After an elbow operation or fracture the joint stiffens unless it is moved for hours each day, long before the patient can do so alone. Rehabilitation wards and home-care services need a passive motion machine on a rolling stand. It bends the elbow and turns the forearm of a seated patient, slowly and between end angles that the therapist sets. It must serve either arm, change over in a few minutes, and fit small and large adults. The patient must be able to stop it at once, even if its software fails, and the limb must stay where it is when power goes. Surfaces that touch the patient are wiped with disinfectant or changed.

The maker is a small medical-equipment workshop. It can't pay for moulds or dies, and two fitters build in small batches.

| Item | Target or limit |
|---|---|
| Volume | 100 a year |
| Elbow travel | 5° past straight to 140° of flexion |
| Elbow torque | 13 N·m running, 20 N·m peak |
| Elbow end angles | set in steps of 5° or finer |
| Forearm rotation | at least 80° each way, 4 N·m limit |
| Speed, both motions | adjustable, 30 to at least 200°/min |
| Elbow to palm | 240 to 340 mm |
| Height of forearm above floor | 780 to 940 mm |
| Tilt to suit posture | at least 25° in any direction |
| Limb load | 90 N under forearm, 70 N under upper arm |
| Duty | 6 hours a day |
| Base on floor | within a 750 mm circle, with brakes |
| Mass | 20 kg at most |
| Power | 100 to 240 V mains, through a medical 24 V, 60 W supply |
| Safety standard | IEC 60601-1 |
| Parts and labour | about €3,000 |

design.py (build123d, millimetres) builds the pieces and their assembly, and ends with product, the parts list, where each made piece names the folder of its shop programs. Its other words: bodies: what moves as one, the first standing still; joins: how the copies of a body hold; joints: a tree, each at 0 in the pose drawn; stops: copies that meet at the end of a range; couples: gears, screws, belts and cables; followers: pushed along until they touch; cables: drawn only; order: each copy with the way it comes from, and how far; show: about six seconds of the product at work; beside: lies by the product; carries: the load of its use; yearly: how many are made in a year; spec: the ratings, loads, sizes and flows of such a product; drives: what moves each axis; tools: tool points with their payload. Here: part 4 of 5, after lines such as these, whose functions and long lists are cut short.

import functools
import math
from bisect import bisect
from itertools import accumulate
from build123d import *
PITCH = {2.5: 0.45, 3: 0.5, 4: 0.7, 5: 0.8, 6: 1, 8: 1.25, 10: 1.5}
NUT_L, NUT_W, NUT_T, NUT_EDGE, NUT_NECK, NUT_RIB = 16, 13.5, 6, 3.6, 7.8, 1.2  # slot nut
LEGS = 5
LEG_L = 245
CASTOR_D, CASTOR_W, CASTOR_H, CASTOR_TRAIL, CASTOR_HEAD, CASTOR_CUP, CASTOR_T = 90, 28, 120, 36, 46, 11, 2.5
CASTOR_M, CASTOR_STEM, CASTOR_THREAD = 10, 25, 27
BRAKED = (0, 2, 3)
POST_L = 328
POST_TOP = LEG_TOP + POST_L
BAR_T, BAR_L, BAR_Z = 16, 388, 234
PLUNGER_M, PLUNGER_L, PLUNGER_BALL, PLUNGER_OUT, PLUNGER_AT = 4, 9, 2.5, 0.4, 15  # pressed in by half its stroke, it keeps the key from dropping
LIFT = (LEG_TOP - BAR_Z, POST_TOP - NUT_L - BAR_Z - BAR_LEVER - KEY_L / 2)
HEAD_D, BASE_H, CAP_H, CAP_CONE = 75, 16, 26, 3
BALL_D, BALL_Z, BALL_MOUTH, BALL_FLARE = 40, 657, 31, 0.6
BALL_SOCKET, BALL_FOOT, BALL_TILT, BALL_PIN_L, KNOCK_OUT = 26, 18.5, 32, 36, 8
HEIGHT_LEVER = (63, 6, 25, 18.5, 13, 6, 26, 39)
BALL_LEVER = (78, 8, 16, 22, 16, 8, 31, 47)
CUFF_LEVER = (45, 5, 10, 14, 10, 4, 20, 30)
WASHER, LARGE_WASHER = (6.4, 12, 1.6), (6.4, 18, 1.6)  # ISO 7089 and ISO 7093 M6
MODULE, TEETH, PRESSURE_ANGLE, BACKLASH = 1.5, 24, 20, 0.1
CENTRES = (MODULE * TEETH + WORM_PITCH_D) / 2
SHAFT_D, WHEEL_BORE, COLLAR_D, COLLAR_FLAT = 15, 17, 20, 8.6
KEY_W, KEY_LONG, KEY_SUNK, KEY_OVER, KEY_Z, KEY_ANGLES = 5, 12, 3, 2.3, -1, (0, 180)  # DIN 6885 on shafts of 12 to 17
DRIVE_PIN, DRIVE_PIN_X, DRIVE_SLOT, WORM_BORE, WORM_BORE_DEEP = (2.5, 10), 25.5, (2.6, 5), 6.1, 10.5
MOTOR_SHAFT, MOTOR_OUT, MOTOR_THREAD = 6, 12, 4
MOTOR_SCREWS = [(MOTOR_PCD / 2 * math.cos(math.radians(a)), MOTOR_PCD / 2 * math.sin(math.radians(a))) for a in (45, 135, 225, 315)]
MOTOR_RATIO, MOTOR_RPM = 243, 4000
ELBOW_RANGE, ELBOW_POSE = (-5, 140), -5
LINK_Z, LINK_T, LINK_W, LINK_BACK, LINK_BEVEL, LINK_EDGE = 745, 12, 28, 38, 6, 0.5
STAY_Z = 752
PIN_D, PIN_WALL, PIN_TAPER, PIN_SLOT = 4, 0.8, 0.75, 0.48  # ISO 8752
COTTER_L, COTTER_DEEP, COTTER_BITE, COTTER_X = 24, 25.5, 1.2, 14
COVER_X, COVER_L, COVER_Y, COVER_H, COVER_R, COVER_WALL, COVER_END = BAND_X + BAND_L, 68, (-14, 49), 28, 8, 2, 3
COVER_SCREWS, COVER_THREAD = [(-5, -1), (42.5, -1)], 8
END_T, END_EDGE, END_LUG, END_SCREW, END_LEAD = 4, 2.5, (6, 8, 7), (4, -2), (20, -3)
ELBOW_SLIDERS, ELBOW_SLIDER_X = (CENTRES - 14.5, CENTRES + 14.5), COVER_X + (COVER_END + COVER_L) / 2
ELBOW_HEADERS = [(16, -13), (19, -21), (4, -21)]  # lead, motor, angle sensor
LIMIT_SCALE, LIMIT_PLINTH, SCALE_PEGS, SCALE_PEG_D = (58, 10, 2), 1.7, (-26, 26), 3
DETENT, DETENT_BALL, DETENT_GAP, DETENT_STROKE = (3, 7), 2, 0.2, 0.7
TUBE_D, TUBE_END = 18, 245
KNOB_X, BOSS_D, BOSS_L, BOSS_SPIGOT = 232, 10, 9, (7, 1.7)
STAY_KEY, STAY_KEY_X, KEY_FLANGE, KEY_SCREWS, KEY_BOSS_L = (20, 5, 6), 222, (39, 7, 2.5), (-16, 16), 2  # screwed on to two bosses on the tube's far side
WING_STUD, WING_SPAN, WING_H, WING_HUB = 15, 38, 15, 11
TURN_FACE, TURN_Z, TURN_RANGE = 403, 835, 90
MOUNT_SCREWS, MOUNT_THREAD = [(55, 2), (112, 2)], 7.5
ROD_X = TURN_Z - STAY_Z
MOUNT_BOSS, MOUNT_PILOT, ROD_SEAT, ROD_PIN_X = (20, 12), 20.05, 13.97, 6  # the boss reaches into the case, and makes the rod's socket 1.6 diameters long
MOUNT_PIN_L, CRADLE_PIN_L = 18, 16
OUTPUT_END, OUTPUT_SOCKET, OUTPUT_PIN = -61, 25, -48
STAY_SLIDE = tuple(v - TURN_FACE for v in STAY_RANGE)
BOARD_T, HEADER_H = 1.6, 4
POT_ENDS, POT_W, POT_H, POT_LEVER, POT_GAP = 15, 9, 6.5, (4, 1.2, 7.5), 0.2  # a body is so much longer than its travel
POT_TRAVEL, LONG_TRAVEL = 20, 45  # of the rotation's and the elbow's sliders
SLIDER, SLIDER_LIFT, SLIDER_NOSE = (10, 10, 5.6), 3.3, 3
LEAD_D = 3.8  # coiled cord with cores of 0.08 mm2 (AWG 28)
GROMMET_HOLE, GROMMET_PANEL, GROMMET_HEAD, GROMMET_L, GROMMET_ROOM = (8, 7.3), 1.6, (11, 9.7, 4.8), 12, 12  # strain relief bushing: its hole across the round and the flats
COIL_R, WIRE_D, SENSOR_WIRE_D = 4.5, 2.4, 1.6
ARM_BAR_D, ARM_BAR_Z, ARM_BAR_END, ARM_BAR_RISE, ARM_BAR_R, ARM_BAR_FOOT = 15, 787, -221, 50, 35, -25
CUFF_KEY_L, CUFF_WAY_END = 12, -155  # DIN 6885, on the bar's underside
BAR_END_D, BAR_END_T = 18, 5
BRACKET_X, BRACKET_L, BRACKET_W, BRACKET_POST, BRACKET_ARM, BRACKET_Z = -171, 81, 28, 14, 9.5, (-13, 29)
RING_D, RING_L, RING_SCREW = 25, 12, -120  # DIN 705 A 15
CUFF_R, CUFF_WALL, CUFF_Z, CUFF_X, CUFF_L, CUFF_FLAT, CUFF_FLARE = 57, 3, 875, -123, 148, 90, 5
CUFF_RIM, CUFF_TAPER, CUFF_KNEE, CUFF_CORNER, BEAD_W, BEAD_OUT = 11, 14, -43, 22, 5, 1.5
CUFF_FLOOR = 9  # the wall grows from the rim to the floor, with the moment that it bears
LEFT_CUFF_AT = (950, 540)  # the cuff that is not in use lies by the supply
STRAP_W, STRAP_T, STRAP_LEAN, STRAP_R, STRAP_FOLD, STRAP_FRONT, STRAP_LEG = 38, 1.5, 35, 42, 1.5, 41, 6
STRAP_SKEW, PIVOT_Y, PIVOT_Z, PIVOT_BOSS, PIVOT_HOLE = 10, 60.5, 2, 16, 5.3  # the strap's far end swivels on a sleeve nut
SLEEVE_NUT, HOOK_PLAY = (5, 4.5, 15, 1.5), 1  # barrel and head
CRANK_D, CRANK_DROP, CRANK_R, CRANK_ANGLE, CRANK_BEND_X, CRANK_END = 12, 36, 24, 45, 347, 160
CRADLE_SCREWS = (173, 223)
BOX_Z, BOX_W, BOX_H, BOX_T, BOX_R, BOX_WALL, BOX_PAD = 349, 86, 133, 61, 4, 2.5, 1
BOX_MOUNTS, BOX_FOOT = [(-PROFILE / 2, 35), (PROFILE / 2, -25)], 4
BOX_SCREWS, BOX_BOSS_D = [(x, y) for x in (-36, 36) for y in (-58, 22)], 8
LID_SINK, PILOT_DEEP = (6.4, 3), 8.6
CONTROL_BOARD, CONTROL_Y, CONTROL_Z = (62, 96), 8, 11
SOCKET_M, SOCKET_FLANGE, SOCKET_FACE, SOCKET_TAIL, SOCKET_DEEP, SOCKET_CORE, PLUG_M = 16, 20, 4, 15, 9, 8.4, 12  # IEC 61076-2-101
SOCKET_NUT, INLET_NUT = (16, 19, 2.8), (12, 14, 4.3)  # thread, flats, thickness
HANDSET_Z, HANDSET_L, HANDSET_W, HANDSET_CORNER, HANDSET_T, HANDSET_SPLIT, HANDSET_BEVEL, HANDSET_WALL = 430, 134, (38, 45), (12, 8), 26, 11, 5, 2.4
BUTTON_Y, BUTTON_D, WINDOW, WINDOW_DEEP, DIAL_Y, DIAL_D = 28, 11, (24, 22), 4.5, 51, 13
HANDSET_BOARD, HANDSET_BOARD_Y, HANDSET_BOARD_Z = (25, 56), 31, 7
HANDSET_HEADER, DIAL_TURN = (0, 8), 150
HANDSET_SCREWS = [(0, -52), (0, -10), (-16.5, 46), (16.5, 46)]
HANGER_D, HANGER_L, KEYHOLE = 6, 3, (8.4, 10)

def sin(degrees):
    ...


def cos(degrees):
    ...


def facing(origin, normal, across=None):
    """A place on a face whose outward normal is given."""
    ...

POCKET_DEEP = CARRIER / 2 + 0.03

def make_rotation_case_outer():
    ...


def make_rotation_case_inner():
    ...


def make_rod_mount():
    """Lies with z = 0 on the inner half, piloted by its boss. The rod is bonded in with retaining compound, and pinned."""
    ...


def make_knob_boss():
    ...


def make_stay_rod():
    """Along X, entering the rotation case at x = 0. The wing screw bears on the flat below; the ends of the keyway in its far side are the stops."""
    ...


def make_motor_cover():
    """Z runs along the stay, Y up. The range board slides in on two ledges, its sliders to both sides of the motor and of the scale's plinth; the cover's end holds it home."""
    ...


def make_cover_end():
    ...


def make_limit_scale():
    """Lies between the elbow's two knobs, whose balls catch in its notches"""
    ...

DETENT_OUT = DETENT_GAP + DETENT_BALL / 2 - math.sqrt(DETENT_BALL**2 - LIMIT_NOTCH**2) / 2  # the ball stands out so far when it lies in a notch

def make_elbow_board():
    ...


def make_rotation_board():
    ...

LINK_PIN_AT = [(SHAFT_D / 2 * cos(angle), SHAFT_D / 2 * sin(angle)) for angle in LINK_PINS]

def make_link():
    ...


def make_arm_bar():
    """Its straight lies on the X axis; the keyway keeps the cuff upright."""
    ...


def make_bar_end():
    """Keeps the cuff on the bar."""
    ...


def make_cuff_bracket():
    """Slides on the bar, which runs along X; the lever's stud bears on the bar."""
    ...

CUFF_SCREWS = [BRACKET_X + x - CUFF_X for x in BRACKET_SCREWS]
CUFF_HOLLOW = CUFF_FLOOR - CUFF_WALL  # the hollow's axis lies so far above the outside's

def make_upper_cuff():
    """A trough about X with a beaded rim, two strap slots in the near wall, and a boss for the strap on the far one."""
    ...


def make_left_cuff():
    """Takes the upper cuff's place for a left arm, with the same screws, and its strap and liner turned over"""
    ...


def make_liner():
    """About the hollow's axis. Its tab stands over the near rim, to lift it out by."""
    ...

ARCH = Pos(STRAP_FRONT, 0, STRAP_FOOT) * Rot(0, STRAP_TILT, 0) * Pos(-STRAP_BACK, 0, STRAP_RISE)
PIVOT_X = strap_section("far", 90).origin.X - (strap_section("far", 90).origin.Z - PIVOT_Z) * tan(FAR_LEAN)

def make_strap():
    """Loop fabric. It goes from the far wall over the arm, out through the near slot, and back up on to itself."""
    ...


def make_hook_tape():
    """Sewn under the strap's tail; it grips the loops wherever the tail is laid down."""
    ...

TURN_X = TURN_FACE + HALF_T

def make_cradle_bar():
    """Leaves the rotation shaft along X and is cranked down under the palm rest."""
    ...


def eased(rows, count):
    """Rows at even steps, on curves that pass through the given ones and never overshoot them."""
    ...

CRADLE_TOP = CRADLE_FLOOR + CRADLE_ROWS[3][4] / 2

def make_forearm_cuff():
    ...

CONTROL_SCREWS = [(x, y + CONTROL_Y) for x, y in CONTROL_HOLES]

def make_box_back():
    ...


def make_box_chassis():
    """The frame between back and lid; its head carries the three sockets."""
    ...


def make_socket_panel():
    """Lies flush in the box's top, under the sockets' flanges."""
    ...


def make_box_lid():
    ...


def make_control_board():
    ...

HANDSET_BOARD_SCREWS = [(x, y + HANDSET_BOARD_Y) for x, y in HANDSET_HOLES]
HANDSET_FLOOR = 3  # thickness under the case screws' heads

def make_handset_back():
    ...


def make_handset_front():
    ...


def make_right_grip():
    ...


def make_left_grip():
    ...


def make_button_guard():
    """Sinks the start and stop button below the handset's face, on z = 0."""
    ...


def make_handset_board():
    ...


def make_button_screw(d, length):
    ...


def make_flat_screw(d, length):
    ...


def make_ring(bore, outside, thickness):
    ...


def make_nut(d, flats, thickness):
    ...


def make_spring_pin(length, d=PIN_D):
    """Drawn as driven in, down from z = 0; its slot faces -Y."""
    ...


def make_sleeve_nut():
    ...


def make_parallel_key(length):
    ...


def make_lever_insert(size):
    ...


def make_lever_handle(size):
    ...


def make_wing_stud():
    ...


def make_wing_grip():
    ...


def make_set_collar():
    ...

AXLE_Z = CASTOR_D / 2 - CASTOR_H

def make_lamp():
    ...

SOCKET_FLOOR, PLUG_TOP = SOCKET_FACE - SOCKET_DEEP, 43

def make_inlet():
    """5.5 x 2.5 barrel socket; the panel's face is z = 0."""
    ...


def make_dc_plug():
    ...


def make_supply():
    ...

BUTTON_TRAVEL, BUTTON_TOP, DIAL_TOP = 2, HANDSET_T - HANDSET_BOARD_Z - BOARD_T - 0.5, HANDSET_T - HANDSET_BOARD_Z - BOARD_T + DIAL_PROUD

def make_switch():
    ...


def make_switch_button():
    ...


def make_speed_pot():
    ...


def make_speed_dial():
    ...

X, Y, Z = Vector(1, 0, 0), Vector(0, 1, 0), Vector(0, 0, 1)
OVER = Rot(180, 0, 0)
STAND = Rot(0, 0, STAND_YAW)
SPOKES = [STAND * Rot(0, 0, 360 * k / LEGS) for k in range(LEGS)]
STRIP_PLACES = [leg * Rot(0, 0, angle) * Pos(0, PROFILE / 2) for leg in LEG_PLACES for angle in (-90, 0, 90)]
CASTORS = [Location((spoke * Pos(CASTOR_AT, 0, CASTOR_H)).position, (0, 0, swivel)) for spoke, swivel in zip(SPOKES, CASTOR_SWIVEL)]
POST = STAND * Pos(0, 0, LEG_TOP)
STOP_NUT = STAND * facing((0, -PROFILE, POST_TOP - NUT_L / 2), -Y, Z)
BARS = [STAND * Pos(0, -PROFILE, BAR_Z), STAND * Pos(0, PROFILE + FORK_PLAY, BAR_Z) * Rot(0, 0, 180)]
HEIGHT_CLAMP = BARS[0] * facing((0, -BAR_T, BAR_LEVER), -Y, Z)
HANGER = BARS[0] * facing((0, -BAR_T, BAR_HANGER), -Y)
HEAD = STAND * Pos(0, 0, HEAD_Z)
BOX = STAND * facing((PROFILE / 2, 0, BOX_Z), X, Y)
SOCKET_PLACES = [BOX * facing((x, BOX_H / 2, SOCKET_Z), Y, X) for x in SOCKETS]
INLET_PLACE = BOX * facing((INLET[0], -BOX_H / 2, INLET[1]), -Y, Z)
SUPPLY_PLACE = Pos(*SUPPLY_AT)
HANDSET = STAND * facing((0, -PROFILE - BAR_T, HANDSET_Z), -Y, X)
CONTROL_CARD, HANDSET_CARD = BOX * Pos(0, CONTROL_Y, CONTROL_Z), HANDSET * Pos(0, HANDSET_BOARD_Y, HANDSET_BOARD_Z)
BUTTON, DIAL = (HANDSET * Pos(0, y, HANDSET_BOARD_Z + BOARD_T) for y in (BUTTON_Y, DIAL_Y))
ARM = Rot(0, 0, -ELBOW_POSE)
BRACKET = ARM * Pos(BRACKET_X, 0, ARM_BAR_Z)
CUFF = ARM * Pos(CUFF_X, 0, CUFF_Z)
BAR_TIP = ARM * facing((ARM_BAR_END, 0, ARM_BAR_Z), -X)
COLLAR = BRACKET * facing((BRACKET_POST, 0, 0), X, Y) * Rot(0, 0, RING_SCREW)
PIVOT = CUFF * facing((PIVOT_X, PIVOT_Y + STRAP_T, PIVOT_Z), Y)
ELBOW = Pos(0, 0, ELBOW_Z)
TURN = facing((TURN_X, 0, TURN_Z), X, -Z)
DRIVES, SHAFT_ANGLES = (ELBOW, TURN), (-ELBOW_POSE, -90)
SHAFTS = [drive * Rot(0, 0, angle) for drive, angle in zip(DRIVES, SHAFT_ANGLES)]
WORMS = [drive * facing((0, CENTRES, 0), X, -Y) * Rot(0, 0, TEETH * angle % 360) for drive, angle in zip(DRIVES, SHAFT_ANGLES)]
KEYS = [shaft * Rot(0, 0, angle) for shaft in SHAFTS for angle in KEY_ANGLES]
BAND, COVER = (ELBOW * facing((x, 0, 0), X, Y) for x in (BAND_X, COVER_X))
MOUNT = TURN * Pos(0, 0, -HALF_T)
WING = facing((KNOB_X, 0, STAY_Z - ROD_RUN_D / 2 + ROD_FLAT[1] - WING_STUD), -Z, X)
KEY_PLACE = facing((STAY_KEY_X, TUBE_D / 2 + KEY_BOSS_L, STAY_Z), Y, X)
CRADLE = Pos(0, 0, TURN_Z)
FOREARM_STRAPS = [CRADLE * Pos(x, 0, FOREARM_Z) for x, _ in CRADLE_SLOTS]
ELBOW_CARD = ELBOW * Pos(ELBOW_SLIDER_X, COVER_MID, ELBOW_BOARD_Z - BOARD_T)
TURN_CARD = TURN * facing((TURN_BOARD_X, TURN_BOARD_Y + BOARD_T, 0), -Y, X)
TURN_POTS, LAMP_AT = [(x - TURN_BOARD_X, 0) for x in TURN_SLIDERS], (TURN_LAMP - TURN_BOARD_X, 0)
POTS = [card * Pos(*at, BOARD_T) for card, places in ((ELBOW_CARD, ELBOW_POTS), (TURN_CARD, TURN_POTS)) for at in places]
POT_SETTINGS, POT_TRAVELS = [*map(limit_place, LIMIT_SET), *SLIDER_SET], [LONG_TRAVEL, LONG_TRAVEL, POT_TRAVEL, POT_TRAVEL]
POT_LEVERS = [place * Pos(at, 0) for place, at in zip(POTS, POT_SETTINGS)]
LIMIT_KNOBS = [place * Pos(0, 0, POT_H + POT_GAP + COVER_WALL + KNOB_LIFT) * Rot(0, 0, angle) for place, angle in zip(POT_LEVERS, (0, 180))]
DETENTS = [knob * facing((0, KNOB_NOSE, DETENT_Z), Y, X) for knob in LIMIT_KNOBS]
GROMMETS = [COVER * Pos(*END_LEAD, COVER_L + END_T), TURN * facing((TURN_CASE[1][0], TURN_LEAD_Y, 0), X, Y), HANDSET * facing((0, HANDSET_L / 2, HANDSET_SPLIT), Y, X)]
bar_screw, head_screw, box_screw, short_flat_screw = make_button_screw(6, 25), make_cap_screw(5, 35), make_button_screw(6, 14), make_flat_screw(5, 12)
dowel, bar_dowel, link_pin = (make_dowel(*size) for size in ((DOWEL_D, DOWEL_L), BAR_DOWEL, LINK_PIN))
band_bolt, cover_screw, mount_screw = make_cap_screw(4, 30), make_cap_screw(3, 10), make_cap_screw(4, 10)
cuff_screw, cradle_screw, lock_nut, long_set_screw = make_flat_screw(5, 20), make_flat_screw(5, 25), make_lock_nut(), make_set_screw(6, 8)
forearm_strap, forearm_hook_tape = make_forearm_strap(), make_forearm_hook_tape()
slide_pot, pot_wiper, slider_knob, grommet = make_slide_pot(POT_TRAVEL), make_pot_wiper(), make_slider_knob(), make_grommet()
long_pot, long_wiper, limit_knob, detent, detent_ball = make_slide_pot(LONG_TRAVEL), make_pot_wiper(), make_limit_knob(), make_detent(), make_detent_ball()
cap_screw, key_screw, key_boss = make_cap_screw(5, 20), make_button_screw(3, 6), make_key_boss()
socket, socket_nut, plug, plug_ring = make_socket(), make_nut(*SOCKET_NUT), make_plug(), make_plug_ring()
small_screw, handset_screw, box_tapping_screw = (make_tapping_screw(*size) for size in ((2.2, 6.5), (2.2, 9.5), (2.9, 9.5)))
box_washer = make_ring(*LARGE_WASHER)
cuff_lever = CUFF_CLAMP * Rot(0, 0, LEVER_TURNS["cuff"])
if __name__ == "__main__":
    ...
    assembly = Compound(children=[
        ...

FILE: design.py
        *[KEY_PLACE * Pos(x, 0, KEY_FLANGE[2]) * key_screw for x in KEY_SCREWS],  # Key screw
        Pos(KNOB_X, 0, STAY_Z - TUBE_D / 2) * make_knob_boss(),  # Knob boss-1
        WING * make_wing_stud(),  # Wing screw stud-1
        WING * make_wing_grip(),  # Wing screw grip-1
        COVER * make_motor_cover(),  # Motor cover-1
        *[COVER * Pos(x, y, COVER_END) * cover_screw for x, y in COVER_SCREWS],  # Cover screw
        COVER * Pos(0, 0, COVER_L) * make_cover_end(),  # Cover end-1
        *[COVER * facing((y, END_SCREW[1], COVER_L - END_SCREW[0]), s * X) * small_screw for s, y in zip((-1, 1), COVER_Y)],  # End screw
        ELBOW_CARD * make_elbow_board(),  # Elbow board-1
        *[place * long_pot for place in POTS[:2]],  # Long slide pot
        *[place * long_wiper for place in POT_LEVERS[:2]],  # Long slide pot lever
        *[place * limit_knob for place in LIMIT_KNOBS],  # Limit knob
        *[place * detent for place in DETENTS],  # Detent
        *[place * Pos(0, 0, DETENT_OUT - DETENT_BALL / 2) * detent_ball for place in DETENTS],  # Detent ball
        ELBOW * Pos(ELBOW_SLIDER_X, CENTRES, COVER_H / 2 + LIMIT_PLINTH) * make_limit_scale(),  # Limit scale-1
        *[place * grommet for place in GROMMETS],  # Grommet

        ARM * Pos(0, 0, LINK_Z) * make_link(),  # Link-1
        *[ARM * Pos(x, y, LINK_Z) * link_pin for x, y in LINK_PIN_AT],  # Link pin
        Pos(0, 0, LINK_Z + LINK_T) * short_flat_screw,  # Link screw-1
        ARM * Pos(0, 0, ARM_BAR_Z) * make_arm_bar(),  # Arm bar-1
        BAR_TIP * make_bar_end(),  # Bar end-1
        BAR_TIP * Pos(0, 0, BAR_END_T) * short_flat_screw,  # Bar end screw-1
        COLLAR * make_set_collar(),  # Set collar-1
        COLLAR * facing((ARM_BAR_D / 2 + 8, 0, RING_L / 2), X) * long_set_screw,  # Collar screw-1
        BRACKET * make_cuff_bracket(),  # Cuff bracket-1
        BRACKET * facing((BRACKET_POST / 2, 0, KEY_W - KEY_OVER - ARM_BAR_D / 2), -Z, X) * make_parallel_key(CUFF_KEY_L),  # Cuff key-1
        cuff_lever * make_lever_insert(CUFF_LEVER),  # Cuff lever stud-1
        cuff_lever * make_lever_handle(CUFF_LEVER),  # Cuff lever-1
        CUFF * make_upper_cuff(),  # Upper cuff-1
        *[CUFF * Pos(x, 0, CUFF_FLOOR - CUFF_R) * cuff_screw for x in CUFF_SCREWS],  # Cuff screw
        CUFF * Pos(0, 0, CUFF_HOLLOW) * make_liner(),  # Liner-1
        CUFF * make_strap(),  # Strap-1
        CUFF * ARCH * Pos(0, 0, STRAP_T) * make_hook_tape(),  # Hook tape-1
        PIVOT * make_sleeve_nut(),  # Strap nut-1
        CUFF * facing((PIVOT_X, CUFF_R - CUFF_WALL, PIVOT_Z), -Y) * make_flat_screw(4, 8),  # Strap screw-1
        Pos(*LEFT_CUFF_AT, CUFF_RIM) * OVER * make_left_cuff(),  # Left cuff-1

        Pos(TURN_FACE, 0, STAY_Z) * make_stay_rod(),  # Stay rod-1
        MOUNT * make_rod_mount(),  # Rod mount-1
        MOUNT * facing((ROD_X, MOUNT_PIN_L / 2, ROD_PIN_X), Y, Z) * make_spring_pin(MOUNT_PIN_L),  # Rod pin-1
        *[TURN * Pos(x, y, -POCKET_DEEP) * mount_screw for x, y in MOUNT_SCREWS],  # Mount screw
        TURN * make_rotation_case_inner(),  # Rotation case inner-1
        TURN * make_rotation_case_outer(),  # Rotation case outer-1
        TURN_CARD * make_rotation_board(),  # Rotation board-1
        *[place * slide_pot for place in POTS[2:]],  # Slide pot
        *[place * pot_wiper for place in POT_LEVERS[2:]],  # Slide pot lever
        *[place * Pos(0, 0, POT_H + SLIDER_LIFT) * Rot(0, 0, 180) * slider_knob for place in POT_LEVERS[2:]],  # Slider knob
        TURN_CARD * Pos(*LAMP_AT, BOARD_T + 4) * make_lamp(),  # Lamp-1
        CRADLE * make_cradle_bar(),  # Cradle bar-1
        CRADLE * Pos(TURN_X + OUTPUT_PIN, 0, CRADLE_PIN_L / 2) * make_spring_pin(CRADLE_PIN_L),  # Cradle pin-1
        CRADLE * make_forearm_cuff(),  # Forearm cuff-1
        *[CRADLE * Pos(x, 0, CRADLE_TOP) * cradle_screw for x in CRADLE_SCREWS],  # Cradle screw
        *[CRADLE * Pos(x, 0, -CRANK_DROP - CRANK_D / 2) * OVER * lock_nut for x in CRADLE_SCREWS],  # Cradle nut
        *[place * forearm_strap for place in FOREARM_STRAPS],  # Forearm strap
        *[place * Rot(0, 0, angle) * forearm_hook_tape for place in FOREARM_STRAPS for angle in (0, 180)],  # Forearm hook tape

        BOX * make_box_back(),  # Box back-1
        BOX * make_box_chassis(),  # Box chassis-1
        BOX * facing((0, BOX_H / 2, 0), -Y, X) * make_socket_panel(),  # Socket panel-1
        BOX * make_box_lid(),  # Box lid-1
        *[BOX * Pos(x, y, BOX_FOOT) * box_washer for x, y in BOX_MOUNTS],  # Box washer
        *[BOX * Pos(x, y, BOX_FOOT + LARGE_WASHER[2]) * box_screw for x, y in BOX_MOUNTS],  # Box screw
        *[BOX * Pos(x, y, BOX_T - LID_SINK[1]) * box_tapping_screw for x, y in BOX_SCREWS],  # Lid screw
        CONTROL_CARD * make_control_board(),  # Control board-1
        *[BOX * Pos(x, y, CONTROL_Z + BOARD_T) * box_tapping_screw for x, y in CONTROL_SCREWS],  # Control board screw
        SOCKET_PLACES[0] * socket,  # Handset socket-1
        SOCKET_PLACES[0] * plug,  # Handset plug-1
        SOCKET_PLACES[0] * plug_ring,  # Handset plug ring-1
        SOCKET_PLACES[1] * socket,  # Rotation socket-1
        SOCKET_PLACES[1] * plug,  # Rotation plug-1
        SOCKET_PLACES[1] * plug_ring,  # Rotation plug ring-1
        SOCKET_PLACES[2] * socket,  # Elbow socket-1
        SOCKET_PLACES[2] * plug,  # Elbow plug-1
        SOCKET_PLACES[2] * plug_ring,  # Elbow plug ring-1
        *[place * Pos(0, 0, -BOX_WALL) * OVER * socket_nut for place in SOCKET_PLACES],  # Socket nut
        INLET_PLACE * Pos(0, 0, -BOX_WALL) * OVER * make_nut(*INLET_NUT),  # Inlet nut-1
        INLET_PLACE * make_inlet(),  # Inlet-1
        INLET_PLACE * make_dc_plug(),  # Supply plug-1
        SUPPLY_PLACE * make_supply(),  # Supply-1

        HANGER * make_ring(4.2, HANGER_D, HANGER_L),  # Hanger-1
        HANGER * Pos(0, 0, HANGER_L) * make_button_screw(4, 10),  # Hanger screw-1
        HANDSET * make_handset_back(),  # Handset back-1
        HANDSET * make_handset_front(),  # Handset front-1
        HANDSET * make_left_grip(),  # Left grip-1
        HANDSET * make_right_grip(),  # Right grip-1
        HANDSET * Pos(0, BUTTON_Y, HANDSET_T - 1) * make_button_guard(),  # Button guard-1
        HANDSET_CARD * make_handset_board(),  # Handset board-1
        *[HANDSET * Pos(x, y, HANDSET_BOARD_Z + BOARD_T) * small_screw for x, y in HANDSET_BOARD_SCREWS],  # Handset board screw
        *[HANDSET * Pos(x, y, HANDSET_SPLIT - HANDSET_FLOOR) * OVER * handset_screw for x, y in HANDSET_SCREWS],  # Handset screw
        BUTTON * make_switch(),  # Stop switch-1
        BUTTON * make_switch_button(),  # Stop button-1
        DIAL * make_speed_pot(),  # Speed pot-1
        DIAL * make_speed_dial(),  # Speed dial-1
    ])


# ---------------------------------------------------------------- product

ALUMINIUM, EXTRUDED, STEEL, STAINLESS, NYLON = "aluminium 6061-T6", "aluminium 6063-T6", "mild steel S235", "stainless steel 304", "PA12"
BLUE, CREAM, BLACK = "#12286e", "#e6dfc6 plastic", "black plastic"
BALL_RANGE = [-BALL_TILT, BALL_TILT]


def point(place, *at):
    return [round(v, 3) for v in (place * Pos(*at or (0, 0, 0))).position]


def way(place, along=Z):
    return [round(v, 5) for v in (place * Pos(along)).position - place.position]


def copies(name, *numbers):
    return [f"{name}-{n}" for n in numbers]


def each(*names, n=1):
    return [f"{name}-{n}" for name in names]


def thread(male, d, start, end, pitch=None):
    return {"male": male, "d": d, "pitch": pitch or PITCH[d], "from": list(start), "to": list(end)}


def made(material, finish, *names, **more):
    return {name: {"folder": name.lower().replace(" ", "_"), "material": material, "finish": finish, **more} for name in names}


def bought(name, material, finish, grams, *threads):
    return {"bought": name, "material": material, "finish": finish, "grams": grams, **({"threads": list(threads)} if threads else {})}


def lever(name, size, grams, tip=""):
    long, d, stud = size[:3]
    unit = f"adjustable clamping lever M{d} x {stud}{tip}, lever {long} mm, zinc"
    return {f"{name} stud": bought(unit, "steel", "steel", grams[0], thread(True, d, (0, 0, 0), (0, 0, -stud))), name: bought(unit, "zinc", "#26282b paint", grams[1])}


def connector(name, rating):
    """Each lead has its own number of poles, so that no plug enters another's socket."""
    poles, volts, amps = rating
    wired = f"cable plug M12 A, {poles} pins, straight, solder cups, clamps a 3 to 5 mm lead, {volts} V, {amps} A"
    return {f"{name} socket": bought(f"panel socket M12 A, {poles} pins, front mount M16 x 1.5, {volts} V, {amps} A", "brass, nickel plated", "nickel", 21,
                                     thread(True, SOCKET_M, (0, 0, 0), (0, 0, -SOCKET_TAIL), 1.5), thread(False, PLUG_M, (0, 0, SOCKET_FACE), (0, 0, SOCKET_FLOOR), 1)),
            f"{name} plug": bought(wired, "TPU", BLACK, 7),
            f"{name} plug ring": bought(wired, "brass, nickel plated", "nickel", 7, thread(True, PLUG_M, (0, 0, SOCKET_FACE + 1), (0, 0, SOCKET_FLOOR + 1.5), 1))}


def spring_pin(length, d=PIN_D):
    return bought(f"slotted spring pin ISO 8752 {d} x {length}, heavy duty, {0.7 * d**2:.1f} kN", "spring steel", "steel", round(0.0037 * d**2 * length, 2))


LEADS = {"Handset": (5, 60, 4), "Rotation": (12, 30, 1.5), "Elbow": (8, 30, 2)}  # poles, volts, amperes; the rotation uses eight of its poles
CASTOR = f"swivel castor {CASTOR_D} x {CASTOR_W}, stem M{CASTOR_M} x {CASTOR_STEM}, 60 kg, with or without brake"
GEAR_MOTOR = f"planetary gear motor 22 mm, 24 V 7 W, four stages, {MOTOR_RATIO}:1, 1.8 N m, cross-drilled 6 mm shaft, with Hall sensor"
ANGLE_SENSOR = "sealed hollow-shaft potentiometer 10k, D-bore 20, 340 degrees"
WORM_WHEEL = f"throated worm wheel, module {MODULE}, {TEETH} teeth, one start, right hand, CuAl10Fe5Ni5, bore {WHEEL_BORE} H7 with two keyways"  # a gear maker's stock wheel
WORM_BEARING = "angular contact ball bearing 7900A, 10 x 22 x 6, 30 degrees, C0 1.45 kN"
SLIDE_POT = f"slide potentiometer {POT_TRAVEL} mm, mono, 10k linear"
LONG_POT = f"slide potentiometer {LONG_TRAVEL} mm, mono, 10k linear, with dust cover"
DETENT_PLUNGER = f"smooth spring plunger with ball, {DETENT[0]} x {DETENT[1]}, stroke {DETENT_STROKE}, stainless, 4.5 to 7.5 N"
WING_SCREW = f"wing knob screw M5 x {WING_STUD}"
STOP_SWITCH = "latching push switch 8.5 mm, 30 V 0.3 A, with cap"
SPEED_POT = "rotary potentiometer 9 mm, 10k linear, with dial"

pieces = {
    **made(EXTRUDED, "aluminium", "Leg", "Post", "Front bar", "Rear bar"),
    **made("PVC", "#1d47a8 plastic", "Leg strip", "Post strip", flexible=True),
    **made(STEEL, "zinc steel", "Hub", "Star plate", "Leg spine", "Clamp key", "Head block"),
    **made("steel C45", "zinc steel", "Worm carrier"),
    **made("wear steel 450 HB", "steel", "Stop disc", "Thrust pad"),
    **made(ALUMINIUM, "aluminium", "Motor plate", "Cuff bracket"),
    **made(ALUMINIUM, BLUE + " paint", "Elbow case bottom", "Elbow case top", "Rotation case inner", "Rotation case outer", "Rod mount"),
    **made("phosphor bronze", "bronze", "Piston"),
    **made("alloy steel 42CrMo4", "steel", "Worm"),
    **made("stainless steel 303", "stainless steel", "Ball base", "Ball cap"),
    **made("stainless steel 420", "stainless steel", "Elbow shaft", "Rotation shaft"),
    **made("steel C45", "chrome", "Ball"),
    **made(STAINLESS, "chrome", "Link", "Arm bar", "Stay block", "Stay tube", "Knob boss", "Key boss", "Cradle bar"),
    **made("steel C45", "chrome", "Stay rod"),
    **made("stainless steel 303", "stainless steel", "Stay key", "Limit scale"),
    **made(NYLON, BLACK, "Post cap", "Bar cap", "Bar end"),
    **made(NYLON, BLUE + " plastic", "Motor cover", "Cover end"),
    **made(NYLON, "#1f5cb8 plastic", "Box chassis"),
    **made(NYLON, "#e6dfc6 paint", "Upper cuff", "Left cuff", "Forearm cuff"),
    **made(NYLON, CREAM, "Slider knob", "Limit knob", "Box back", "Box lid", "Handset back", "Handset front"),
    **made(NYLON, "#3c3e42 plastic", "Left grip", "Right grip", "Button guard"),
    **made("rubber NBR", "black rubber", "Wiper"),
    **made("ABS", CREAM, "Socket panel"),
    **made("foam", "#2a2a2c foam", "Liner"),
    **made("fabric", "black fabric", "Strap", "Hook tape", "Forearm strap", "Forearm hook tape"),
    **made("FR4", "green", "Control board", "Handset board", "Elbow board", "Rotation board"),
    **{name: {"bought": part} for name, part in {
        "Star screw": "ISO10642 M6x16", "Post screw": "ISO10642 M8x60", "Stop screw": "ISO4026 M6x8", "Bar screw": "ISO7380 M6x25", "Lever washer": "ISO7089 M6", "Head screw": "ISO4762 M5x35",
        "Main bearing inner ring": "BEARING 6902", "Main bearing outer ring": "BEARING 6902", "Bar dowel": "ISO2338 4x12", "Link pin": "ISO2338 3x8",
        "Cap screw": "ISO4762 M5x20", "Key screw": "ISO7380 M3x6", "Strap screw": "ISO10642 M4x8", "Motor screw": "ISO4762 M2.5x6", "Plate screw": "ISO4762 M2.5x12",
        "Dowel": "ISO2338 3x10", "Case screw": "ISO4762 M3x20", "Block bolt": "ISO4762 M4x30", "Bar end screw": "ISO10642 M5x12", "Cover screw": "ISO4762 M3x10", "End screw": "TAPPING 2.2x6.5",
        "Link screw": "ISO10642 M5x12", "Collar screw": "ISO4026 M6x8", "Cuff screw": "ISO10642 M5x20", "Mount screw": "ISO4762 M4x10", "Lamp": "LED 3",
        "Cradle screw": "ISO10642 M5x25", "Cradle nut": "ISO7040 M5", "Box screw": "ISO7380 M6x14", "Lid screw": "TAPPING 2.9x9.5",
        "Control board screw": "TAPPING 2.9x9.5", "Hanger screw": "ISO7380 M4x10", "Handset board screw": "TAPPING 2.2x6.5", "Handset screw": "TAPPING 2.2x9.5"}.items()},
    "Box washer": bought("large washer ISO 7093 M6, 6.4 x 18 x 1.6, steel", "steel", "zinc steel", 2.8),
    "Slot nut": bought("T-slot nut with sprung ball for profile, slot 8, M6, 16 long, steel", "mild steel", "zinc steel", 9, thread(False, 6, (0, 0, NUT_RIB), (0, 0, -NUT_T))),

    "Key plunger": bought("spring plunger with ball, M4 x 9, slotted, steel, 4 to 9 N", "mild steel", "blackened steel", 0.73, thread(True, PLUNGER_M, (0, 0, 0), (0, 0, PLUNGER_L))),
    "Castor head": bought(CASTOR, "steel", "zinc steel", 135, thread(True, CASTOR_M, (0, 0, 0), (0, 0, CASTOR_STEM))),
    "Castor fork": bought(CASTOR, "steel", "zinc steel", 215),
    "Castor pedal": bought(CASTOR, "steel", "#8f9295 paint", 70),
    "Castor wheel": bought(CASTOR, "PP, steel thread guards", "zinc steel", 115),
    "Castor tyre": bought(CASTOR, "TPE", "#77797b rubber", 90),
    **lever("Height lever", HEIGHT_LEVER, (20, 55)),
    **lever("Ball lever", BALL_LEVER, (32, 95), " with hardened oval tip"),
    **lever("Cuff lever", CUFF_LEVER, (7.5, 28)),
    "Worm wheel": bought(WORM_WHEEL, "aluminium bronze", "bronze", 60),
    "Thrust bearing inner ring": bought(WORM_BEARING, "bearing steel 100Cr6", "steel", 3),
    "Thrust bearing outer ring": bought(WORM_BEARING, "bearing steel 100Cr6", "steel", 6),
    "Key": bought("square-ended parallel key DIN6885 B 5 x 5 x 12, steel C45", "steel C45", "steel", 2.35),
    "Cuff key": bought("square-ended parallel key DIN6885 B 5 x 5 x 12, steel C45", "steel C45", "steel", 2.35),
    "Ball pin": spring_pin(BALL_PIN_L),
    "Drive pin": spring_pin(DRIVE_PIN[1], DRIVE_PIN[0]),
    "Cotter": spring_pin(COTTER_L),
    "Rod pin": spring_pin(MOUNT_PIN_L),
    "Cradle pin": spring_pin(CRADLE_PIN_L),
    "Shim": bought("shim ring 15 x 21 x 0.5, steel, DIN 988", "steel", "steel", 0.7),  # chosen from 0.3 to 0.6 to take up the shaft's end play
    "Worm shim": bought("shim ring 16 x 22 x 0.5, steel, DIN 988", "steel", "steel", 0.7),  # chosen from 0.3 to 0.8, so that the motor plate leaves the worm no end play
    "Angle sensor case": bought(ANGLE_SENSOR, "PBT", BLACK, 2.5),
    "Angle sensor rotor": bought(ANGLE_SENSOR, "POM", "white plastic", 1),
    "Gearhead": bought(GEAR_MOTOR, "steel", "steel", 100, *[thread(False, 2.5, (x, y, 0), (x, y, -MOTOR_THREAD)) for x, y in MOTOR_SCREWS]),
    "Motor": bought(GEAR_MOTOR, "steel", "blackened steel", 60),
    "Motor shaft": bought(GEAR_MOTOR, "steel", "steel", 3.4),
    "Wing screw stud": bought(WING_SCREW, "steel", "zinc steel", 4, thread(True, 5, (0, 0, 0), (0, 0, -WING_STUD))),
    "Wing screw grip": bought(WING_SCREW, "PA6", "#55585c plastic", 3.5),
    "Slide pot": bought(SLIDE_POT, "zinc steel", "blackened steel", 3.5),
    "Slide pot lever": bought(SLIDE_POT, "POM", BLACK, 0.4),
    "Long slide pot": bought(LONG_POT, "zinc steel", "blackened steel", 6),
    "Long slide pot lever": bought(LONG_POT, "POM", BLACK, 0.4),
    "Detent": bought(DETENT_PLUNGER, "stainless steel 303", "stainless steel", 0.3),
    "Detent ball": bought(DETENT_PLUNGER, "stainless steel 420", "stainless steel", 0.03),
    "Grommet": bought("strain relief bushing, hole 8 x 7.3, round cord 3.8", "PA6", BLACK, 0.54),
    "Strap nut": bought("sleeve nut M4, barrel 5 x 4.5, slotted flat head 15", "brass, nickel plated", "nickel", 2, thread(False, 4, (0, 0, SLEEVE_NUT[3] / 3), (0, 0, -SLEEVE_NUT[1]))),
    "Set collar": bought("set collar DIN 705 A 15, stainless", "stainless steel 303", "stainless steel", 23, thread(False, 6, (RING_D / 2, 0, RING_L / 2), (ARM_BAR_D / 2, 0, RING_L / 2))),
    **{piece: entry for name, rating in LEADS.items() for piece, entry in connector(name, rating).items()},
    "Socket nut": bought("thin panel nut M16x1.5, hexagon 19, 2.8 thick, brass", "brass", "nickel", 2.8, thread(False, SOCKET_M, (0, 0, 0), (0, 0, SOCKET_NUT[2]), 1.5)),
    "Inlet": bought("panel DC inlet 5.5 x 2.5, M12 x 1, 24 V 5 A", "PA6, glass-filled", BLACK, 2.6, thread(True, INLET_NUT[0], (0, 0, 0), (0, 0, -14), 1)),
    "Inlet nut": bought("panel nut M12x1, hexagon 14, 4.3 thick, brass", "brass", "nickel", 2, thread(False, INLET_NUT[0], (0, 0, 0), (0, 0, INLET_NUT[2]), 1)),
    "Supply plug": bought("DC plug 5.5 x 2.5, moulded, 24 V 5 A", "PVC", BLACK, 6),
    "Supply": bought("medical desktop power supply 100-240 V to 24 V, 2.5 A, 60 W, class II, fused", "PC", BLACK, 310),
    "Hanger": bought("round spacer M4 x 3, plain, outside 6", "aluminium", "aluminium", 0.2),
    "Stop switch": bought(STOP_SWITCH, "PA66", BLACK, 0.8),
    "Stop button": bought(STOP_SWITCH, "ABS", "#b9a878 plastic", 0.6),
    "Speed pot": bought(SPEED_POT, "PBT", BLACK, 1.5),
    "Speed dial": bought(SPEED_POT, "ABS", CREAM, 0.8),
}
pieces["Lamp"]["finish"] = "#ff8a1e plastic"
for name in ("Bar screw", "Link screw", "Cuff screw", "Cradle screw", "Case screw", "Collar screw", "Hanger screw", "Key screw", "Strap screw"):
    pieces[name]["finish"] = "stainless steel"


def pair(n, *names):
    """The two copies of each that belong to drive n."""
    return [copy for name in names for copy in copies(name, 2 * n - 1, 2 * n)]


def shaft_set(n):
    return [*each("Worm wheel", "Stop disc", "Shim", "Angle sensor rotor", n=n), *pair(n, "Key", "Main bearing inner ring")]


def worm_set(n):
    return [*each("Worm", "Drive pin", "Motor shaft", n=n), *pair(n, "Thrust bearing inner ring")]


def case_set(n):
    return [*each("Worm carrier", "Worm shim", "Motor plate", "Gearhead", "Motor", "Angle sensor case", "Grommet", n=n), *pair(n, "Main bearing outer ring", "Thrust bearing outer ring", "Dowel"),
            *(c for name in ("Motor screw", "Plate screw") for c in copies(name, *range(4 * n - 3, 4 * n + 1)))]


FOUR, FIVE = range(1, 5), range(1, LEGS + 1)
SLIDERS = ["flexion limit", "extension limit", "pronation limit", "supination limit"]
CATCHES = ["flexion detent", "extension detent"]
PEDALS = {k + 1: [f"Castor pedal-{n + 1}"] for n, k in enumerate(BRAKED)}

bodies = {
    "frame": ["Hub-1"],
    "carriage": [*each("Front bar", "Rear bar", "Clamp key", "Key plunger", "Lever washer", "Height lever stud", "Height lever", "Head block", "Ball base", "Ball cap", "Piston", "Thrust pad", "Ball lever stud", "Ball lever",
                       "Hanger", "Hanger screw", "Handset back", "Handset front", "Left grip", "Right grip", "Button guard", "Handset board", "Stop switch", "Speed pot"), "Grommet-3",
                 *copies("Bar cap", 1, 2), *copies("Bar screw", 1, 2), *copies("Bar dowel", *FOUR), *copies("Head screw", *FOUR), *copies("Cap screw", *FOUR), *copies("Handset board screw", *FOUR), *copies("Handset screw", *FOUR)],
    "head": [*each("Ball", "Ball pin", "Elbow shaft", "Link", "Link screw", "Arm bar", "Bar end", "Bar end screw", "Set collar", "Collar screw"), *copies("Link pin", 1, 2, 3), *shaft_set(1)],
    "upper cuff": [*each("Cuff bracket", "Cuff key", "Cuff lever stud", "Cuff lever", "Upper cuff", "Liner", "Strap", "Hook tape", "Strap nut", "Strap screw"), *copies("Cuff screw", 1, 2)],
    "forearm": [*each("Elbow case bottom", "Elbow case top", "Stay block", "Cotter", "Stay tube", "Stay key", "Knob boss", "Wing screw stud", "Wing screw grip", "Motor cover", "Cover end", "Elbow board", "Limit scale"),
                *case_set(1), *copies("Wiper", 1, 2), *copies("Case screw", *FOUR), *copies("Block bolt", *FOUR), *pair(1, "Cover screw", "End screw", "Key boss", "Key screw", "Long slide pot")],
    "elbow worm": worm_set(1),
    "stay": [*each("Stay rod", "Rod mount", "Rod pin", "Rotation case inner", "Rotation case outer", "Rotation board", "Lamp"), *case_set(2), "Wiper-3", *copies("Case screw", 5, 6, 7), *pair(1, "Mount screw", "Slide pot")],
    "rotation worm": worm_set(2),
    "cradle": [*each("Rotation shaft", "Cradle bar", "Cradle pin", "Forearm cuff"), *shaft_set(2), *copies("Cradle screw", 1, 2), *copies("Cradle nut", 1, 2),
               *copies("Forearm strap", 1, 2), *copies("Forearm hook tape", *FOUR)],
    **{name: each("Long slide pot lever", "Limit knob", "Detent", n=n) for n, name in enumerate(SLIDERS[:2], 1)},
    **{name: each("Detent ball", n=n) for n, name in enumerate(CATCHES, 1)},
    **{name: each("Slide pot lever", "Slider knob", n=n) for n, name in enumerate(SLIDERS[2:], 1)},
    "button": ["Stop button-1"],
    "dial": ["Speed dial-1"],
    **{f"fork {n}": [f"Castor fork-{n}", *PEDALS.get(n, [])] for n in FIVE},
    **{f"wheel {n}": each("Castor wheel", "Castor tyre", n=n) for n in FIVE},
}


def joint(name, kind, on, moves, place, axis=Z, **more):
    return {"name": name, "type": kind, "on": on, "moves": moves, "at": point(place), "axis": way(place, axis), **more}


CUFF_SLIDE = [ARM_BAR_END - BRACKET_X, 0]
SLIDER_HOLDS = [*(("forearm", [f"Detent ball-{n}", "Limit scale-1"]) for n in (1, 2)), *(("stay", each("Slide pot lever", "Slide pot", n=n)) for n in (1, 2))]
joints = [
    joint("height", "slide", "frame", "carriage", POST * Pos(0, 0, POST_L), range=list(LIFT), holds_by=["Clamp key-1", "Post-1"]),
    joint("head", "ball", "carriage", "head", Pos(0, 0, BALL_Z), range={"tilt": BALL_RANGE, "lean": BALL_RANGE, "turn": [-180, 180]}, holds_by=["Piston-1", "Ball-1"]),
    joint("upper arm length", "slide", "head", "upper cuff", BRACKET, X, range=CUFF_SLIDE, holds_by=["Cuff lever stud-1", "Arm bar-1"]),
    joint("elbow", "hinge", "head", "forearm", ELBOW, range=[v - ELBOW_POSE for v in ELBOW_RANGE]),
    joint("elbow worm", "hinge", "forearm", "elbow worm", WORMS[0]),
    joint("forearm length", "slide", "forearm", "stay", Pos(KNOB_X, 0, STAY_Z), X, range=list(STAY_SLIDE), holds_by=["Wing screw stud-1", "Stay rod-1"]),
    joint("rotation", "hinge", "stay", "cradle", TURN, range=[-TURN_RANGE, TURN_RANGE]),
    joint("rotation worm", "hinge", "stay", "rotation worm", WORMS[1]),
    *[joint(name, "slide", on, name, place, X, range=[-travel / 2 - at, travel / 2 - at], holds_by=holding)
      for name, (on, holding), place, at, travel in zip(SLIDERS, SLIDER_HOLDS, POTS, POT_SETTINGS, POT_TRAVELS)],
    *[joint(name, "slide", on, name, place, -Z, range=[0, DETENT_OUT]) for name, on, place in zip(CATCHES, SLIDERS, DETENTS)],
    joint("stop button", "slide", "carriage", "button", BUTTON, -Z, range=[0, BUTTON_TRAVEL], holds_by=["Stop button-1", "Stop switch-1"]),
    joint("speed", "hinge", "carriage", "dial", DIAL, range=[-DIAL_TURN, DIAL_TURN], holds_by=["Speed dial-1", "Speed pot-1"]),
    *[joint(f"swivel {n}", "hinge", "frame", f"fork {n}", place) for n, place in zip(FIVE, CASTORS)],
    *[joint(f"wheel {n}", "hinge", f"fork {n}", f"wheel {n}", place * Pos(CASTOR_TRAIL, 0, AXLE_Z), Y) for n, place in zip(FIVE, CASTORS)],
]

stops = [{"joint": name, "at": at, "between": meeting} for name, ends, pairs in (
    ("height", LIFT, (["Front bar-1", "Leg-5"], ["Clamp key-1", "Slot nut-3"])),
    ("upper arm length", CUFF_SLIDE, (["Cuff bracket-1", "Bar end-1"], ["Cuff bracket-1", "Set collar-1"])),
    ("forearm length", STAY_SLIDE, (["Stay rod-1", "Stay key-1"],) * 2)) for at, meeting in zip(ends, pairs)]

# The castors' stems, the plunger and the bar, key, motor, plate and set screws go in with threadlocker, and the case halves close on flange sealant; neither is listed as a join
joins = [
    *[[f"Leg strip-{k + 1}", f"Leg-{k // 3 + 1}", "press"] for k in range(3 * LEGS)],  # the strips' barbs also snap behind the lips
    *[[strip, "Post-1", "press"] for strip in copies("Post strip", 1, 2)],
    ["Post cap-1", "Post-1", "glue"], ["Bar cap-1", "Front bar-1", "glue"], ["Bar cap-2", "Rear bar-1", "glue"],
    *[[dowel, "Head block-1", "press"] for dowel in copies("Bar dowel", *FOUR)],
    *[[pin, "Link-1", "glue"] for pin in copies("Link pin", 1, 2, 3)],
    ["Arm bar-1", "Link-1", "braze"], ["Cuff key-1", "Cuff bracket-1", "glue"], ["Liner-1", "Upper cuff-1", "rests"], ["Hook tape-1", "Strap-1", "sew"],
    *[[tape, f"Forearm strap-{n}", "sew"] for n in (1, 2) for tape in pair(n, "Forearm hook tape")],
    *[[strap, "Forearm cuff-1", "tie"] for strap in copies("Forearm strap", 1, 2)],  # each end is wound round the rim above its slot, and fastened by its hook tape
    *[[part, shaft, "press"] for n, shaft in enumerate(each("Elbow shaft", "Rotation shaft"), 1) for part in (f"Worm wheel-{n}", *pair(n, "Main bearing inner ring"))],
    *[[ring, f"Worm-{n}", "press"] for n in (1, 2) for ring in pair(n, "Thrust bearing inner ring")],
    *[[*each("Drive pin", "Motor shaft", n=n), "press"] for n in (1, 2)],
    ["Ball-1", "Elbow shaft-1", "press"], ["Ball pin-1", "Ball-1", "press"], ["Thrust pad-1", "Piston-1", "glue"],
    ["Grommet-1", "Cover end-1", "snap"],
    *[[f"Dowel-{k + 1}", ("Elbow case bottom-1", "Rotation case inner-1")[k // 2], "press"] for k in range(4)],
    *[[f"Wiper-{k + 1}", half, "glue"] for k, half in enumerate(each("Elbow case bottom", "Elbow case top", "Rotation case inner"))],
    ["Stay tube-1", "Stay block-1", "glue"], ["Cotter-1", "Stay block-1", "press"], *[[boss, "Stay tube-1", "braze"] for boss in ("Knob boss-1", *copies("Key boss", 1, 2))],
    ["Stay rod-1", "Rod mount-1", "glue"], ["Rod pin-1", "Rod mount-1", "press"], ["Cradle pin-1", "Rotation shaft-1", "press"],
    *[[f"{pot}-{n}", card, "solder"] for pot, card in (("Long slide pot", "Elbow board-1"), ("Slide pot", "Rotation board-1")) for n in (1, 2)],
    *[[*each(*glued, n=n), "glue"] for glued in (("Limit knob", "Long slide pot lever"), ("Detent", "Limit knob"), ("Slider knob", "Slide pot lever")) for n in (1, 2)],
    ["Limit scale-1", "Motor cover-1", "glue"],
    ["Lamp-1", "Rotation board-1", "solder"], ["Stop switch-1", "Handset board-1", "solder"], ["Speed pot-1", "Handset board-1", "solder"],
    *[[part, "Handset front-1", "glue"] for part in each("Left grip", "Right grip", "Button guard")],
    ["Handset back-1", "Hanger-1", "rests"],
    ["Supply plug-1", "Inlet-1", "press"],  # the socket's spring contact holds it, and it pulls out by hand
]


def put(names, place=None, along=Z, travel=0):
    """One step: what comes from that side of the place."""
    return {"put": [names] if isinstance(names, str) else names, **({"from": way(place, along), "travel": travel} if place is not None else {})}


def bent(names, place, *moves):
    return {"put": names, "path": [way(place, move) for move in moves]}


def group(name, steps, place=None, along=Z, travel=0):
    return [{"group": name, "steps": steps}, put(f"@{name}", place, along, travel)]


def leg_steps(n):
    spoke = SPOKES[n - 1]
    return group(f"leg {n}", [
        put(f"Leg-{n}"), *[put(f"Leg strip-{3 * n - 2 + k}", STRIP_PLACES[3 * n - 3 + k], Y, 10) for k in range(3)],
        put(f"Leg spine-{n}", spoke, X, LEG_L)], spoke, Z, 40)


def gear_steps(n, shaft, place=None, travel=0):
    """Shaft and worm are built apart and meshed from the side."""
    drive, name = DRIVES[n - 1], ("elbow", "rotation")[n - 1]

    def bearing(kind, k):
        return each(f"{kind} bearing inner ring", f"{kind} bearing outer ring", n=k)

    worm = group(f"{name} worm shaft", [put(f"Worm-{n}"), put(bearing("Thrust", 2 * n - 1), drive, -X, 10), put(bearing("Thrust", 2 * n), drive, X, 15)], drive, X, 50)
    motor = group(f"{name} motor", [put(each("Gearhead", "Motor", "Motor shaft", n=n)), put(f"Drive pin-{n}", WORMS[n - 1], X, 12), put(f"Motor plate-{n}", drive, -X, 15),
                                    put(copies("Motor screw", *range(4 * n - 3, 4 * n + 1)), drive, -X, 15)], drive, X, 15)
    return group(f"{name} gear set", [
        put(shaft), put(each("Angle sensor case", "Angle sensor rotor", n=n), drive, Z, 25), *[put(f"Key-{k}", KEYS[k - 1], X, 10) for k in (2 * n - 1, 2 * n)],
        *[put(part, drive, -Z, 95) for part in each("Worm wheel", "Stop disc", "Shim", n=n)], put(bearing("Main", 2 * n - 1), drive, -Z, 95), put(bearing("Main", 2 * n), drive, Z, 25),
        *group(f"{name} worm unit", [put(f"Worm carrier-{n}"), *worm, put(f"Worm shim-{n}", drive, X, 10), *motor, put(copies("Plate screw", *range(4 * n - 3, 4 * n + 1)), drive, X, 85)],
               drive, Y, 20)], place, Z, travel)


def forearm_strap_steps(n):
    """The hook tapes are sewn on flat, before the strap is threaded."""
    name = f"forearm strap {n}"
    return [{"group": name, "steps": [put(f"Forearm strap-{n}"), put(pair(n, "Forearm hook tape"), CRADLE, X, 45)]}, {"put": [f"@{name}"], "in_place": "threaded"}]


def pots(name):
    return [each(name, f"{name} lever", n=n) for n in (1, 2)]


rotation_steps = [
    put("Rotation case inner-1"), put("Wiper-3", TURN, -Z, 5), put(copies("Dowel", 3, 4), TURN, Z, 10),
    *group("stay rod", [put("Rod mount-1"), put("Stay rod-1", TURN, -Z, 30), put("Rod pin-1", TURN, Y, 25)], TURN, -Z, 20), put(copies("Mount screw", 1, 2), TURN, Z, 25),
    *gear_steps(2, "Rotation shaft-1", TURN, 60),
    *group("rotation sliders", [put("Rotation board-1"), *[put(pot, TURN_CARD, Z, 10) for pot in pots("Slide pot")], put("Lamp-1", TURN_CARD, Z, 10)], TURN, Z, 20),
    put("Grommet-2", TURN, Z, 10), put("Rotation case outer-1", TURN, Z, 20), put(copies("Case screw", 5, 6, 7), TURN, Z, 25), put(copies("Slider knob", 1, 2), TURN_CARD, Z, 10),
    *group("cradle", [put("Cradle bar-1"), put("Forearm cuff-1", CRADLE, Z, 60), put(copies("Cradle screw", 1, 2), CRADLE, Z, 30), put(copies("Cradle nut", 1, 2), CRADLE, -Z, 12)], TURN, -Z, 30),
    put("Cradle pin-1", CRADLE, Z, 20)]

arm_steps = [
    *gear_steps(1, "Elbow shaft-1"),
    *group("lower half", [put("Elbow case bottom-1"), put("Wiper-1", ELBOW, -Z, 5), put(copies("Dowel", 1, 2), ELBOW, Z, 10)], ELBOW, -Z, 85),
    *group("upper half", [put("Elbow case top-1"), put("Wiper-2", ELBOW, Z, 5)], ELBOW, Z, 30),
    put(copies("Case screw", 1, 2), ELBOW, Z, 25), put(copies("Case screw", 3, 4), ELBOW, -Z, 25),
    *group("stay tube", [put("Stay tube-1"), put("Knob boss-1", ELBOW, -Z, 6), put(copies("Key boss", 1, 2), KEY_PLACE, Z, 6), put("Stay block-1", ELBOW, -X, 35), put("Cotter-1", ELBOW, -Y, 30)], ELBOW, X, 75),
    put(copies("Block bolt", *FOUR), ELBOW, X, 60), *group("motor cover", [put("Motor cover-1"), put("Limit scale-1", ELBOW, Z, 5)], ELBOW, X, 45), put(copies("Cover screw", 1, 2), ELBOW, X, 80),
    *group("elbow sliders", [put("Elbow board-1"), *[put(pot, ELBOW, Z, 10) for pot in pots("Long slide pot")]], ELBOW, X, 70),
    *group("cover end", [put("Cover end-1"), put("Grommet-1", ELBOW, X, 10)], ELBOW, X, 12), put("End screw-1", ELBOW, -Y, 10), put("End screw-2", ELBOW, Y, 10),
    *[step for n in (1, 2) for step in group(f"limit knob {n}", [put(f"Limit knob-{n}"), put(each("Detent", "Detent ball", n=n), DETENTS[n - 1], Z, 10)], ELBOW, Z, 25)],
    put("Ball cap-1", HEAD, -Z, 35), put("Ball-1", HEAD, -Z, 40), {**put("Ball pin-1", SHAFTS[0], Y, 45), "aside": {"Ball cap-1": [0, 0, CAP_H]}},
    *group("piston", [put("Piston-1"), put("Thrust pad-1", HEAD, -Z, 5)], HEAD, -Z, 25), put("Ball base-1", HEAD, -Z, 20), put(copies("Cap screw", *FOUR), HEAD, -Z, 30),
    *group("head block", [put("Head block-1"), put(copies("Bar dowel", 1, 2), HEAD, -Y, 10), put(copies("Bar dowel", 3, 4), HEAD, Y, 10)], HEAD, -Z, 12),
    put(copies("Head screw", *FOUR), HEAD, -Z, 40), put(each("Ball lever stud", "Ball lever"), HEAD, -Z, 40),
    *[step for n, name in ((1, "Front bar"), (2, "Rear bar")) for step in (
        *group(name.lower(), [put(f"{name}-1"), put(f"Bar cap-{n}", HEAD, Z, 12)], BARS[n - 1], -Y, 10), put(f"Bar screw-{n}", BARS[n - 1], -Y, 30))]]

upper_arm_steps = [
    put("Link-1"), put("Arm bar-1", ARM, Z * sin(ARM_BAR_RISE) - X * cos(ARM_BAR_RISE), 25), put(copies("Link pin", 1, 2, 3), ARM, -Z, 10), put("Set collar-1", ARM, -X, 80), put("Collar screw-1", COLLAR, X, 10),
    *group("upper cuff", [put("Cuff bracket-1"), put("Cuff key-1", ARM, -X, 15), put(each("Cuff lever stud", "Cuff lever"), ARM, -Y, 30), put("Upper cuff-1", ARM, Z, 10), put(copies("Cuff screw", 1, 2), ARM, Z, 20),
                          put("Liner-1", ARM, Z, 70), {"put": ["Strap-1"], "in_place": "threaded"}, put("Hook tape-1", CUFF * ARCH, X, 45), put("Strap nut-1", PIVOT, Z, 10), put("Strap screw-1", PIVOT, -Z, 12)], ARM, -X, 70),
    put("Bar end-1", ARM, -X, 5), put("Bar end screw-1", ARM, -X, 15)]

handset_steps = [
    put("Handset back-1"),
    *group("handset board", [put("Handset board-1"), put(each("Stop switch", "Stop button"), HANDSET, Z, 10), put(each("Speed pot", "Speed dial"), HANDSET, Z, 10)], HANDSET, Z, 15),
    put(copies("Handset board screw", *FOUR), HANDSET, Z, 20), put("Grommet-3", HANDSET, Z, 10),
    *group("handset front", [put("Handset front-1"), put("Left grip-1", HANDSET, (Z - X).normalized(), 10), put("Right grip-1", HANDSET, (Z + X).normalized(), 10), put("Button guard-1", HANDSET, Z, 10)], HANDSET, Z, 20),
    put(copies("Handset screw", *FOUR), HANDSET, -Z, 20)]

order = [
    put("Star plate-1"), put("Hub-1", STAND, Z, 10), *[step for n in FIVE for step in leg_steps(n)], put(copies("Star screw", *range(1, 2 * LEGS + 1)), STAND, -Z, 20),
    put("Post-1", STAND, Z, 10), put(copies("Post screw", 1, 2), STAND, -Z, 65),
    *[put([*each("Castor head", "Castor fork", "Castor wheel", "Castor tyre", n=n), *PEDALS.get(n, [])], STAND, -Z, CASTOR_STEM + 5) for n in FIVE],
    put(copies("Post strip", 1, 2), STAND, -X, 10), put(copies("Slot nut", 1, 2), STAND, Z, POST_L),
    *group("clamp key", [put("Clamp key-1"), put("Key plunger-1", HEIGHT_CLAMP, -Z, 12)], STAND, Z, POST_L), put("Slot nut-3", STAND, Z, 20),
    put("Stop screw-1", STOP_NUT, Z, 12), put("Post cap-1", STAND, Z, 12),
    *group("box back", [put("Box back-1"), put("Inlet-1", INLET_PLACE, Z, 22), put("Inlet nut-1", INLET_PLACE, -Z, 20)], BOX, Z, 10), put(copies("Box washer", 1, 2), BOX, Z, 60), put(copies("Box screw", 1, 2), BOX, Z, 60),
    put("Control board-1", BOX, Z, 55), put(copies("Control board screw", *FOUR), BOX, Z, 55),
    *group("box chassis", [put("Box chassis-1"), put("Socket panel-1", BOX, Y, 5), put([f"{name} socket-1" for name in LEADS], BOX, Y, 20), bent(copies("Socket nut", 1, 2, 3), BOX, -17 * Y, -35 * Z)], BOX, Z, 40),
    put("Box lid-1", BOX, Z, 25), put(copies("Lid screw", *FOUR), BOX, Z, 12),
    *group("elbow drive", arm_steps, STAND, Z, POST_TOP - BAR_Z + 10), put("Lever washer-1", HEIGHT_CLAMP, Z, 10), put(each("Height lever stud", "Height lever"), HEIGHT_CLAMP, Z, 30),
    *group("upper arm support", upper_arm_steps, STAND, Z, 12), put("Link screw-1", STAND, Z, 15),
    *group("rotation drive", rotation_steps, ELBOW, X, 100), put("Stay key-1", KEY_PLACE, Z, 10), put(copies("Key screw", 1, 2), KEY_PLACE, Z, 10), put(each("Wing screw stud", "Wing screw grip"), WING, Z, 20),
    *forearm_strap_steps(1), *forearm_strap_steps(2),
    put("Hanger-1", HANGER, Z, 5), put("Hanger screw-1", HANGER, Z, 15),
    {"group": "handset", "steps": handset_steps}, bent(["@handset"], HANDSET, KEYHOLE[1] * Y, 10 * Z),
    *[put(each(f"{name} plug", f"{name} plug ring"), BOX, Y, 12) for name in LEADS], put("Supply plug-1", INLET_PLACE, Z, 12), put("Supply-1", STAND, Z, 10), put("Left cuff-1", STAND, Z, 10),
]


def run(body, place, *rows):
    """Points of a cable on one body, each with its direction."""
    return [[body, point(place, *at), way(place, Vector(ahead).normalized())] for at, ahead in rows]


def laid(body, points):
    """A cable through the points, in a smooth line."""
    spots = [Vector(p) for p in points]
    return run(body, Location(), *[(p, b - a) for p, a, b in zip(points, spots[:1] + spots, spots[1:] + spots[-1:])])


def coiled(*stretches):
    """A coiled cord about a line through the points of each stretch, with that stretch's turns."""
    out, side = [], Y
    for body, turns, points in stretches:
        core = [Vector(p) for p in eased(points, 4 * turns + 1)]
        for at, following in zip(core, core[1:]):
            ahead = (following - at).normalized()
            side = (side - ahead * side.dot(ahead)).normalized()
            out += run(body, Location(), (at + side * COIL_R, ahead.cross(side) * COIL_R * math.pi / 2 + following - at))
            side = ahead.cross(side)
    return out


def into_plug(n):
    return run("frame", SOCKET_PLACES[n - 1], ((0, 0, PLUG_TOP + 10), -Z), ((0, 0, PLUG_TOP), -Z))


def header(body, card, at, side, way_in=1):
    """A cable's end in the plug of a board, on its upper (1) or lower (-1) side."""
    return run(body, card, ((*at, BOARD_T * (side > 0) + side * HEADER_H), -Z * side * way_in))


def cable(d, through):
    return {"d": d, "finish": "black rubber", "through": through}


THROUGH_GROMMET = [((0, 0, z), Z) for z in (GROMMET_HEAD[2] - GROMMET_L, GROMMET_HEAD[2])]
FLOOR_LEAD = [(107, 167), (135, 128), (294, 162), (462, 191), (534, 241), (565, 372), (533, 416), (485, 368), (496, 301), (540, 216), (563, 148), (534, 121), (506, 153), (543, 242), (606, 341),
              (633, 400), (612, 441), (578, 393), (585, 311), (661, 294), (724, 289), (723, 355), (677, 402), (625, 362), (630, 325), (687, 348), (747, 391), (801, 390)]

# Rails: 24 V, 2.5 A from the supply through the floor lead, the inlet and the 1 A fuse F1 to the control board; 24 V, 0.55 A behind relay K1 to the two H-bridges; 5 V, 0.03 A from U1 to the controller and all sensors.
# Elbow motor (0.23 A, limited to about 0.35 A): bridge U3, elbow lead, elbow board, five-way motor wire, which also feeds its Hall sensor. Rotation motor (limited to about 0.09 A): bridge U4, rotation lead, rotation board, its motor wire.
# Angle sensor and the two limit sliders of each drive: inputs of U2, through that drive's board and eight-core lead. Speed dial: an input of U2, through the handset lead.
# U2 takes the limits when the button starts a run, and stops both motors if a slider moves while they run.
# Stop button: in the coil circuit of K1, through the handset lead; it cuts both motors without the controller. There is no brake and no fan.
cables = [
    cable(LEAD_D, [*header("forearm", ELBOW_CARD, ELBOW_HEADERS[0], -1, -1), *run("forearm", GROMMETS[0], *THROUGH_GROMMET), *run("forearm", Location(), ((157, 20, 711), -Z), ((142, 20, 694), (-4, 0, -1))),
                   *coiled(("forearm", 9, [(128, 21, 689), (74, 35, 630), (32, 58, 572)]), ("carriage", 9, [(32, 58, 572), (-15, 68, 528), (-48, 42, 486)]),
                           ("frame", 90, [(-48, 42, 486), (-44, 15, 435), (-32, -2, 330), (-40, 3, 215), (-48, 16, 186), (-52, 30, 215), (-48, 45, 330), (-20, 66, 440), (14, 68, 476)])),
                   *run("frame", Location(), ((30, 59, 482), (2, -1, 0))), *into_plug(3)]),
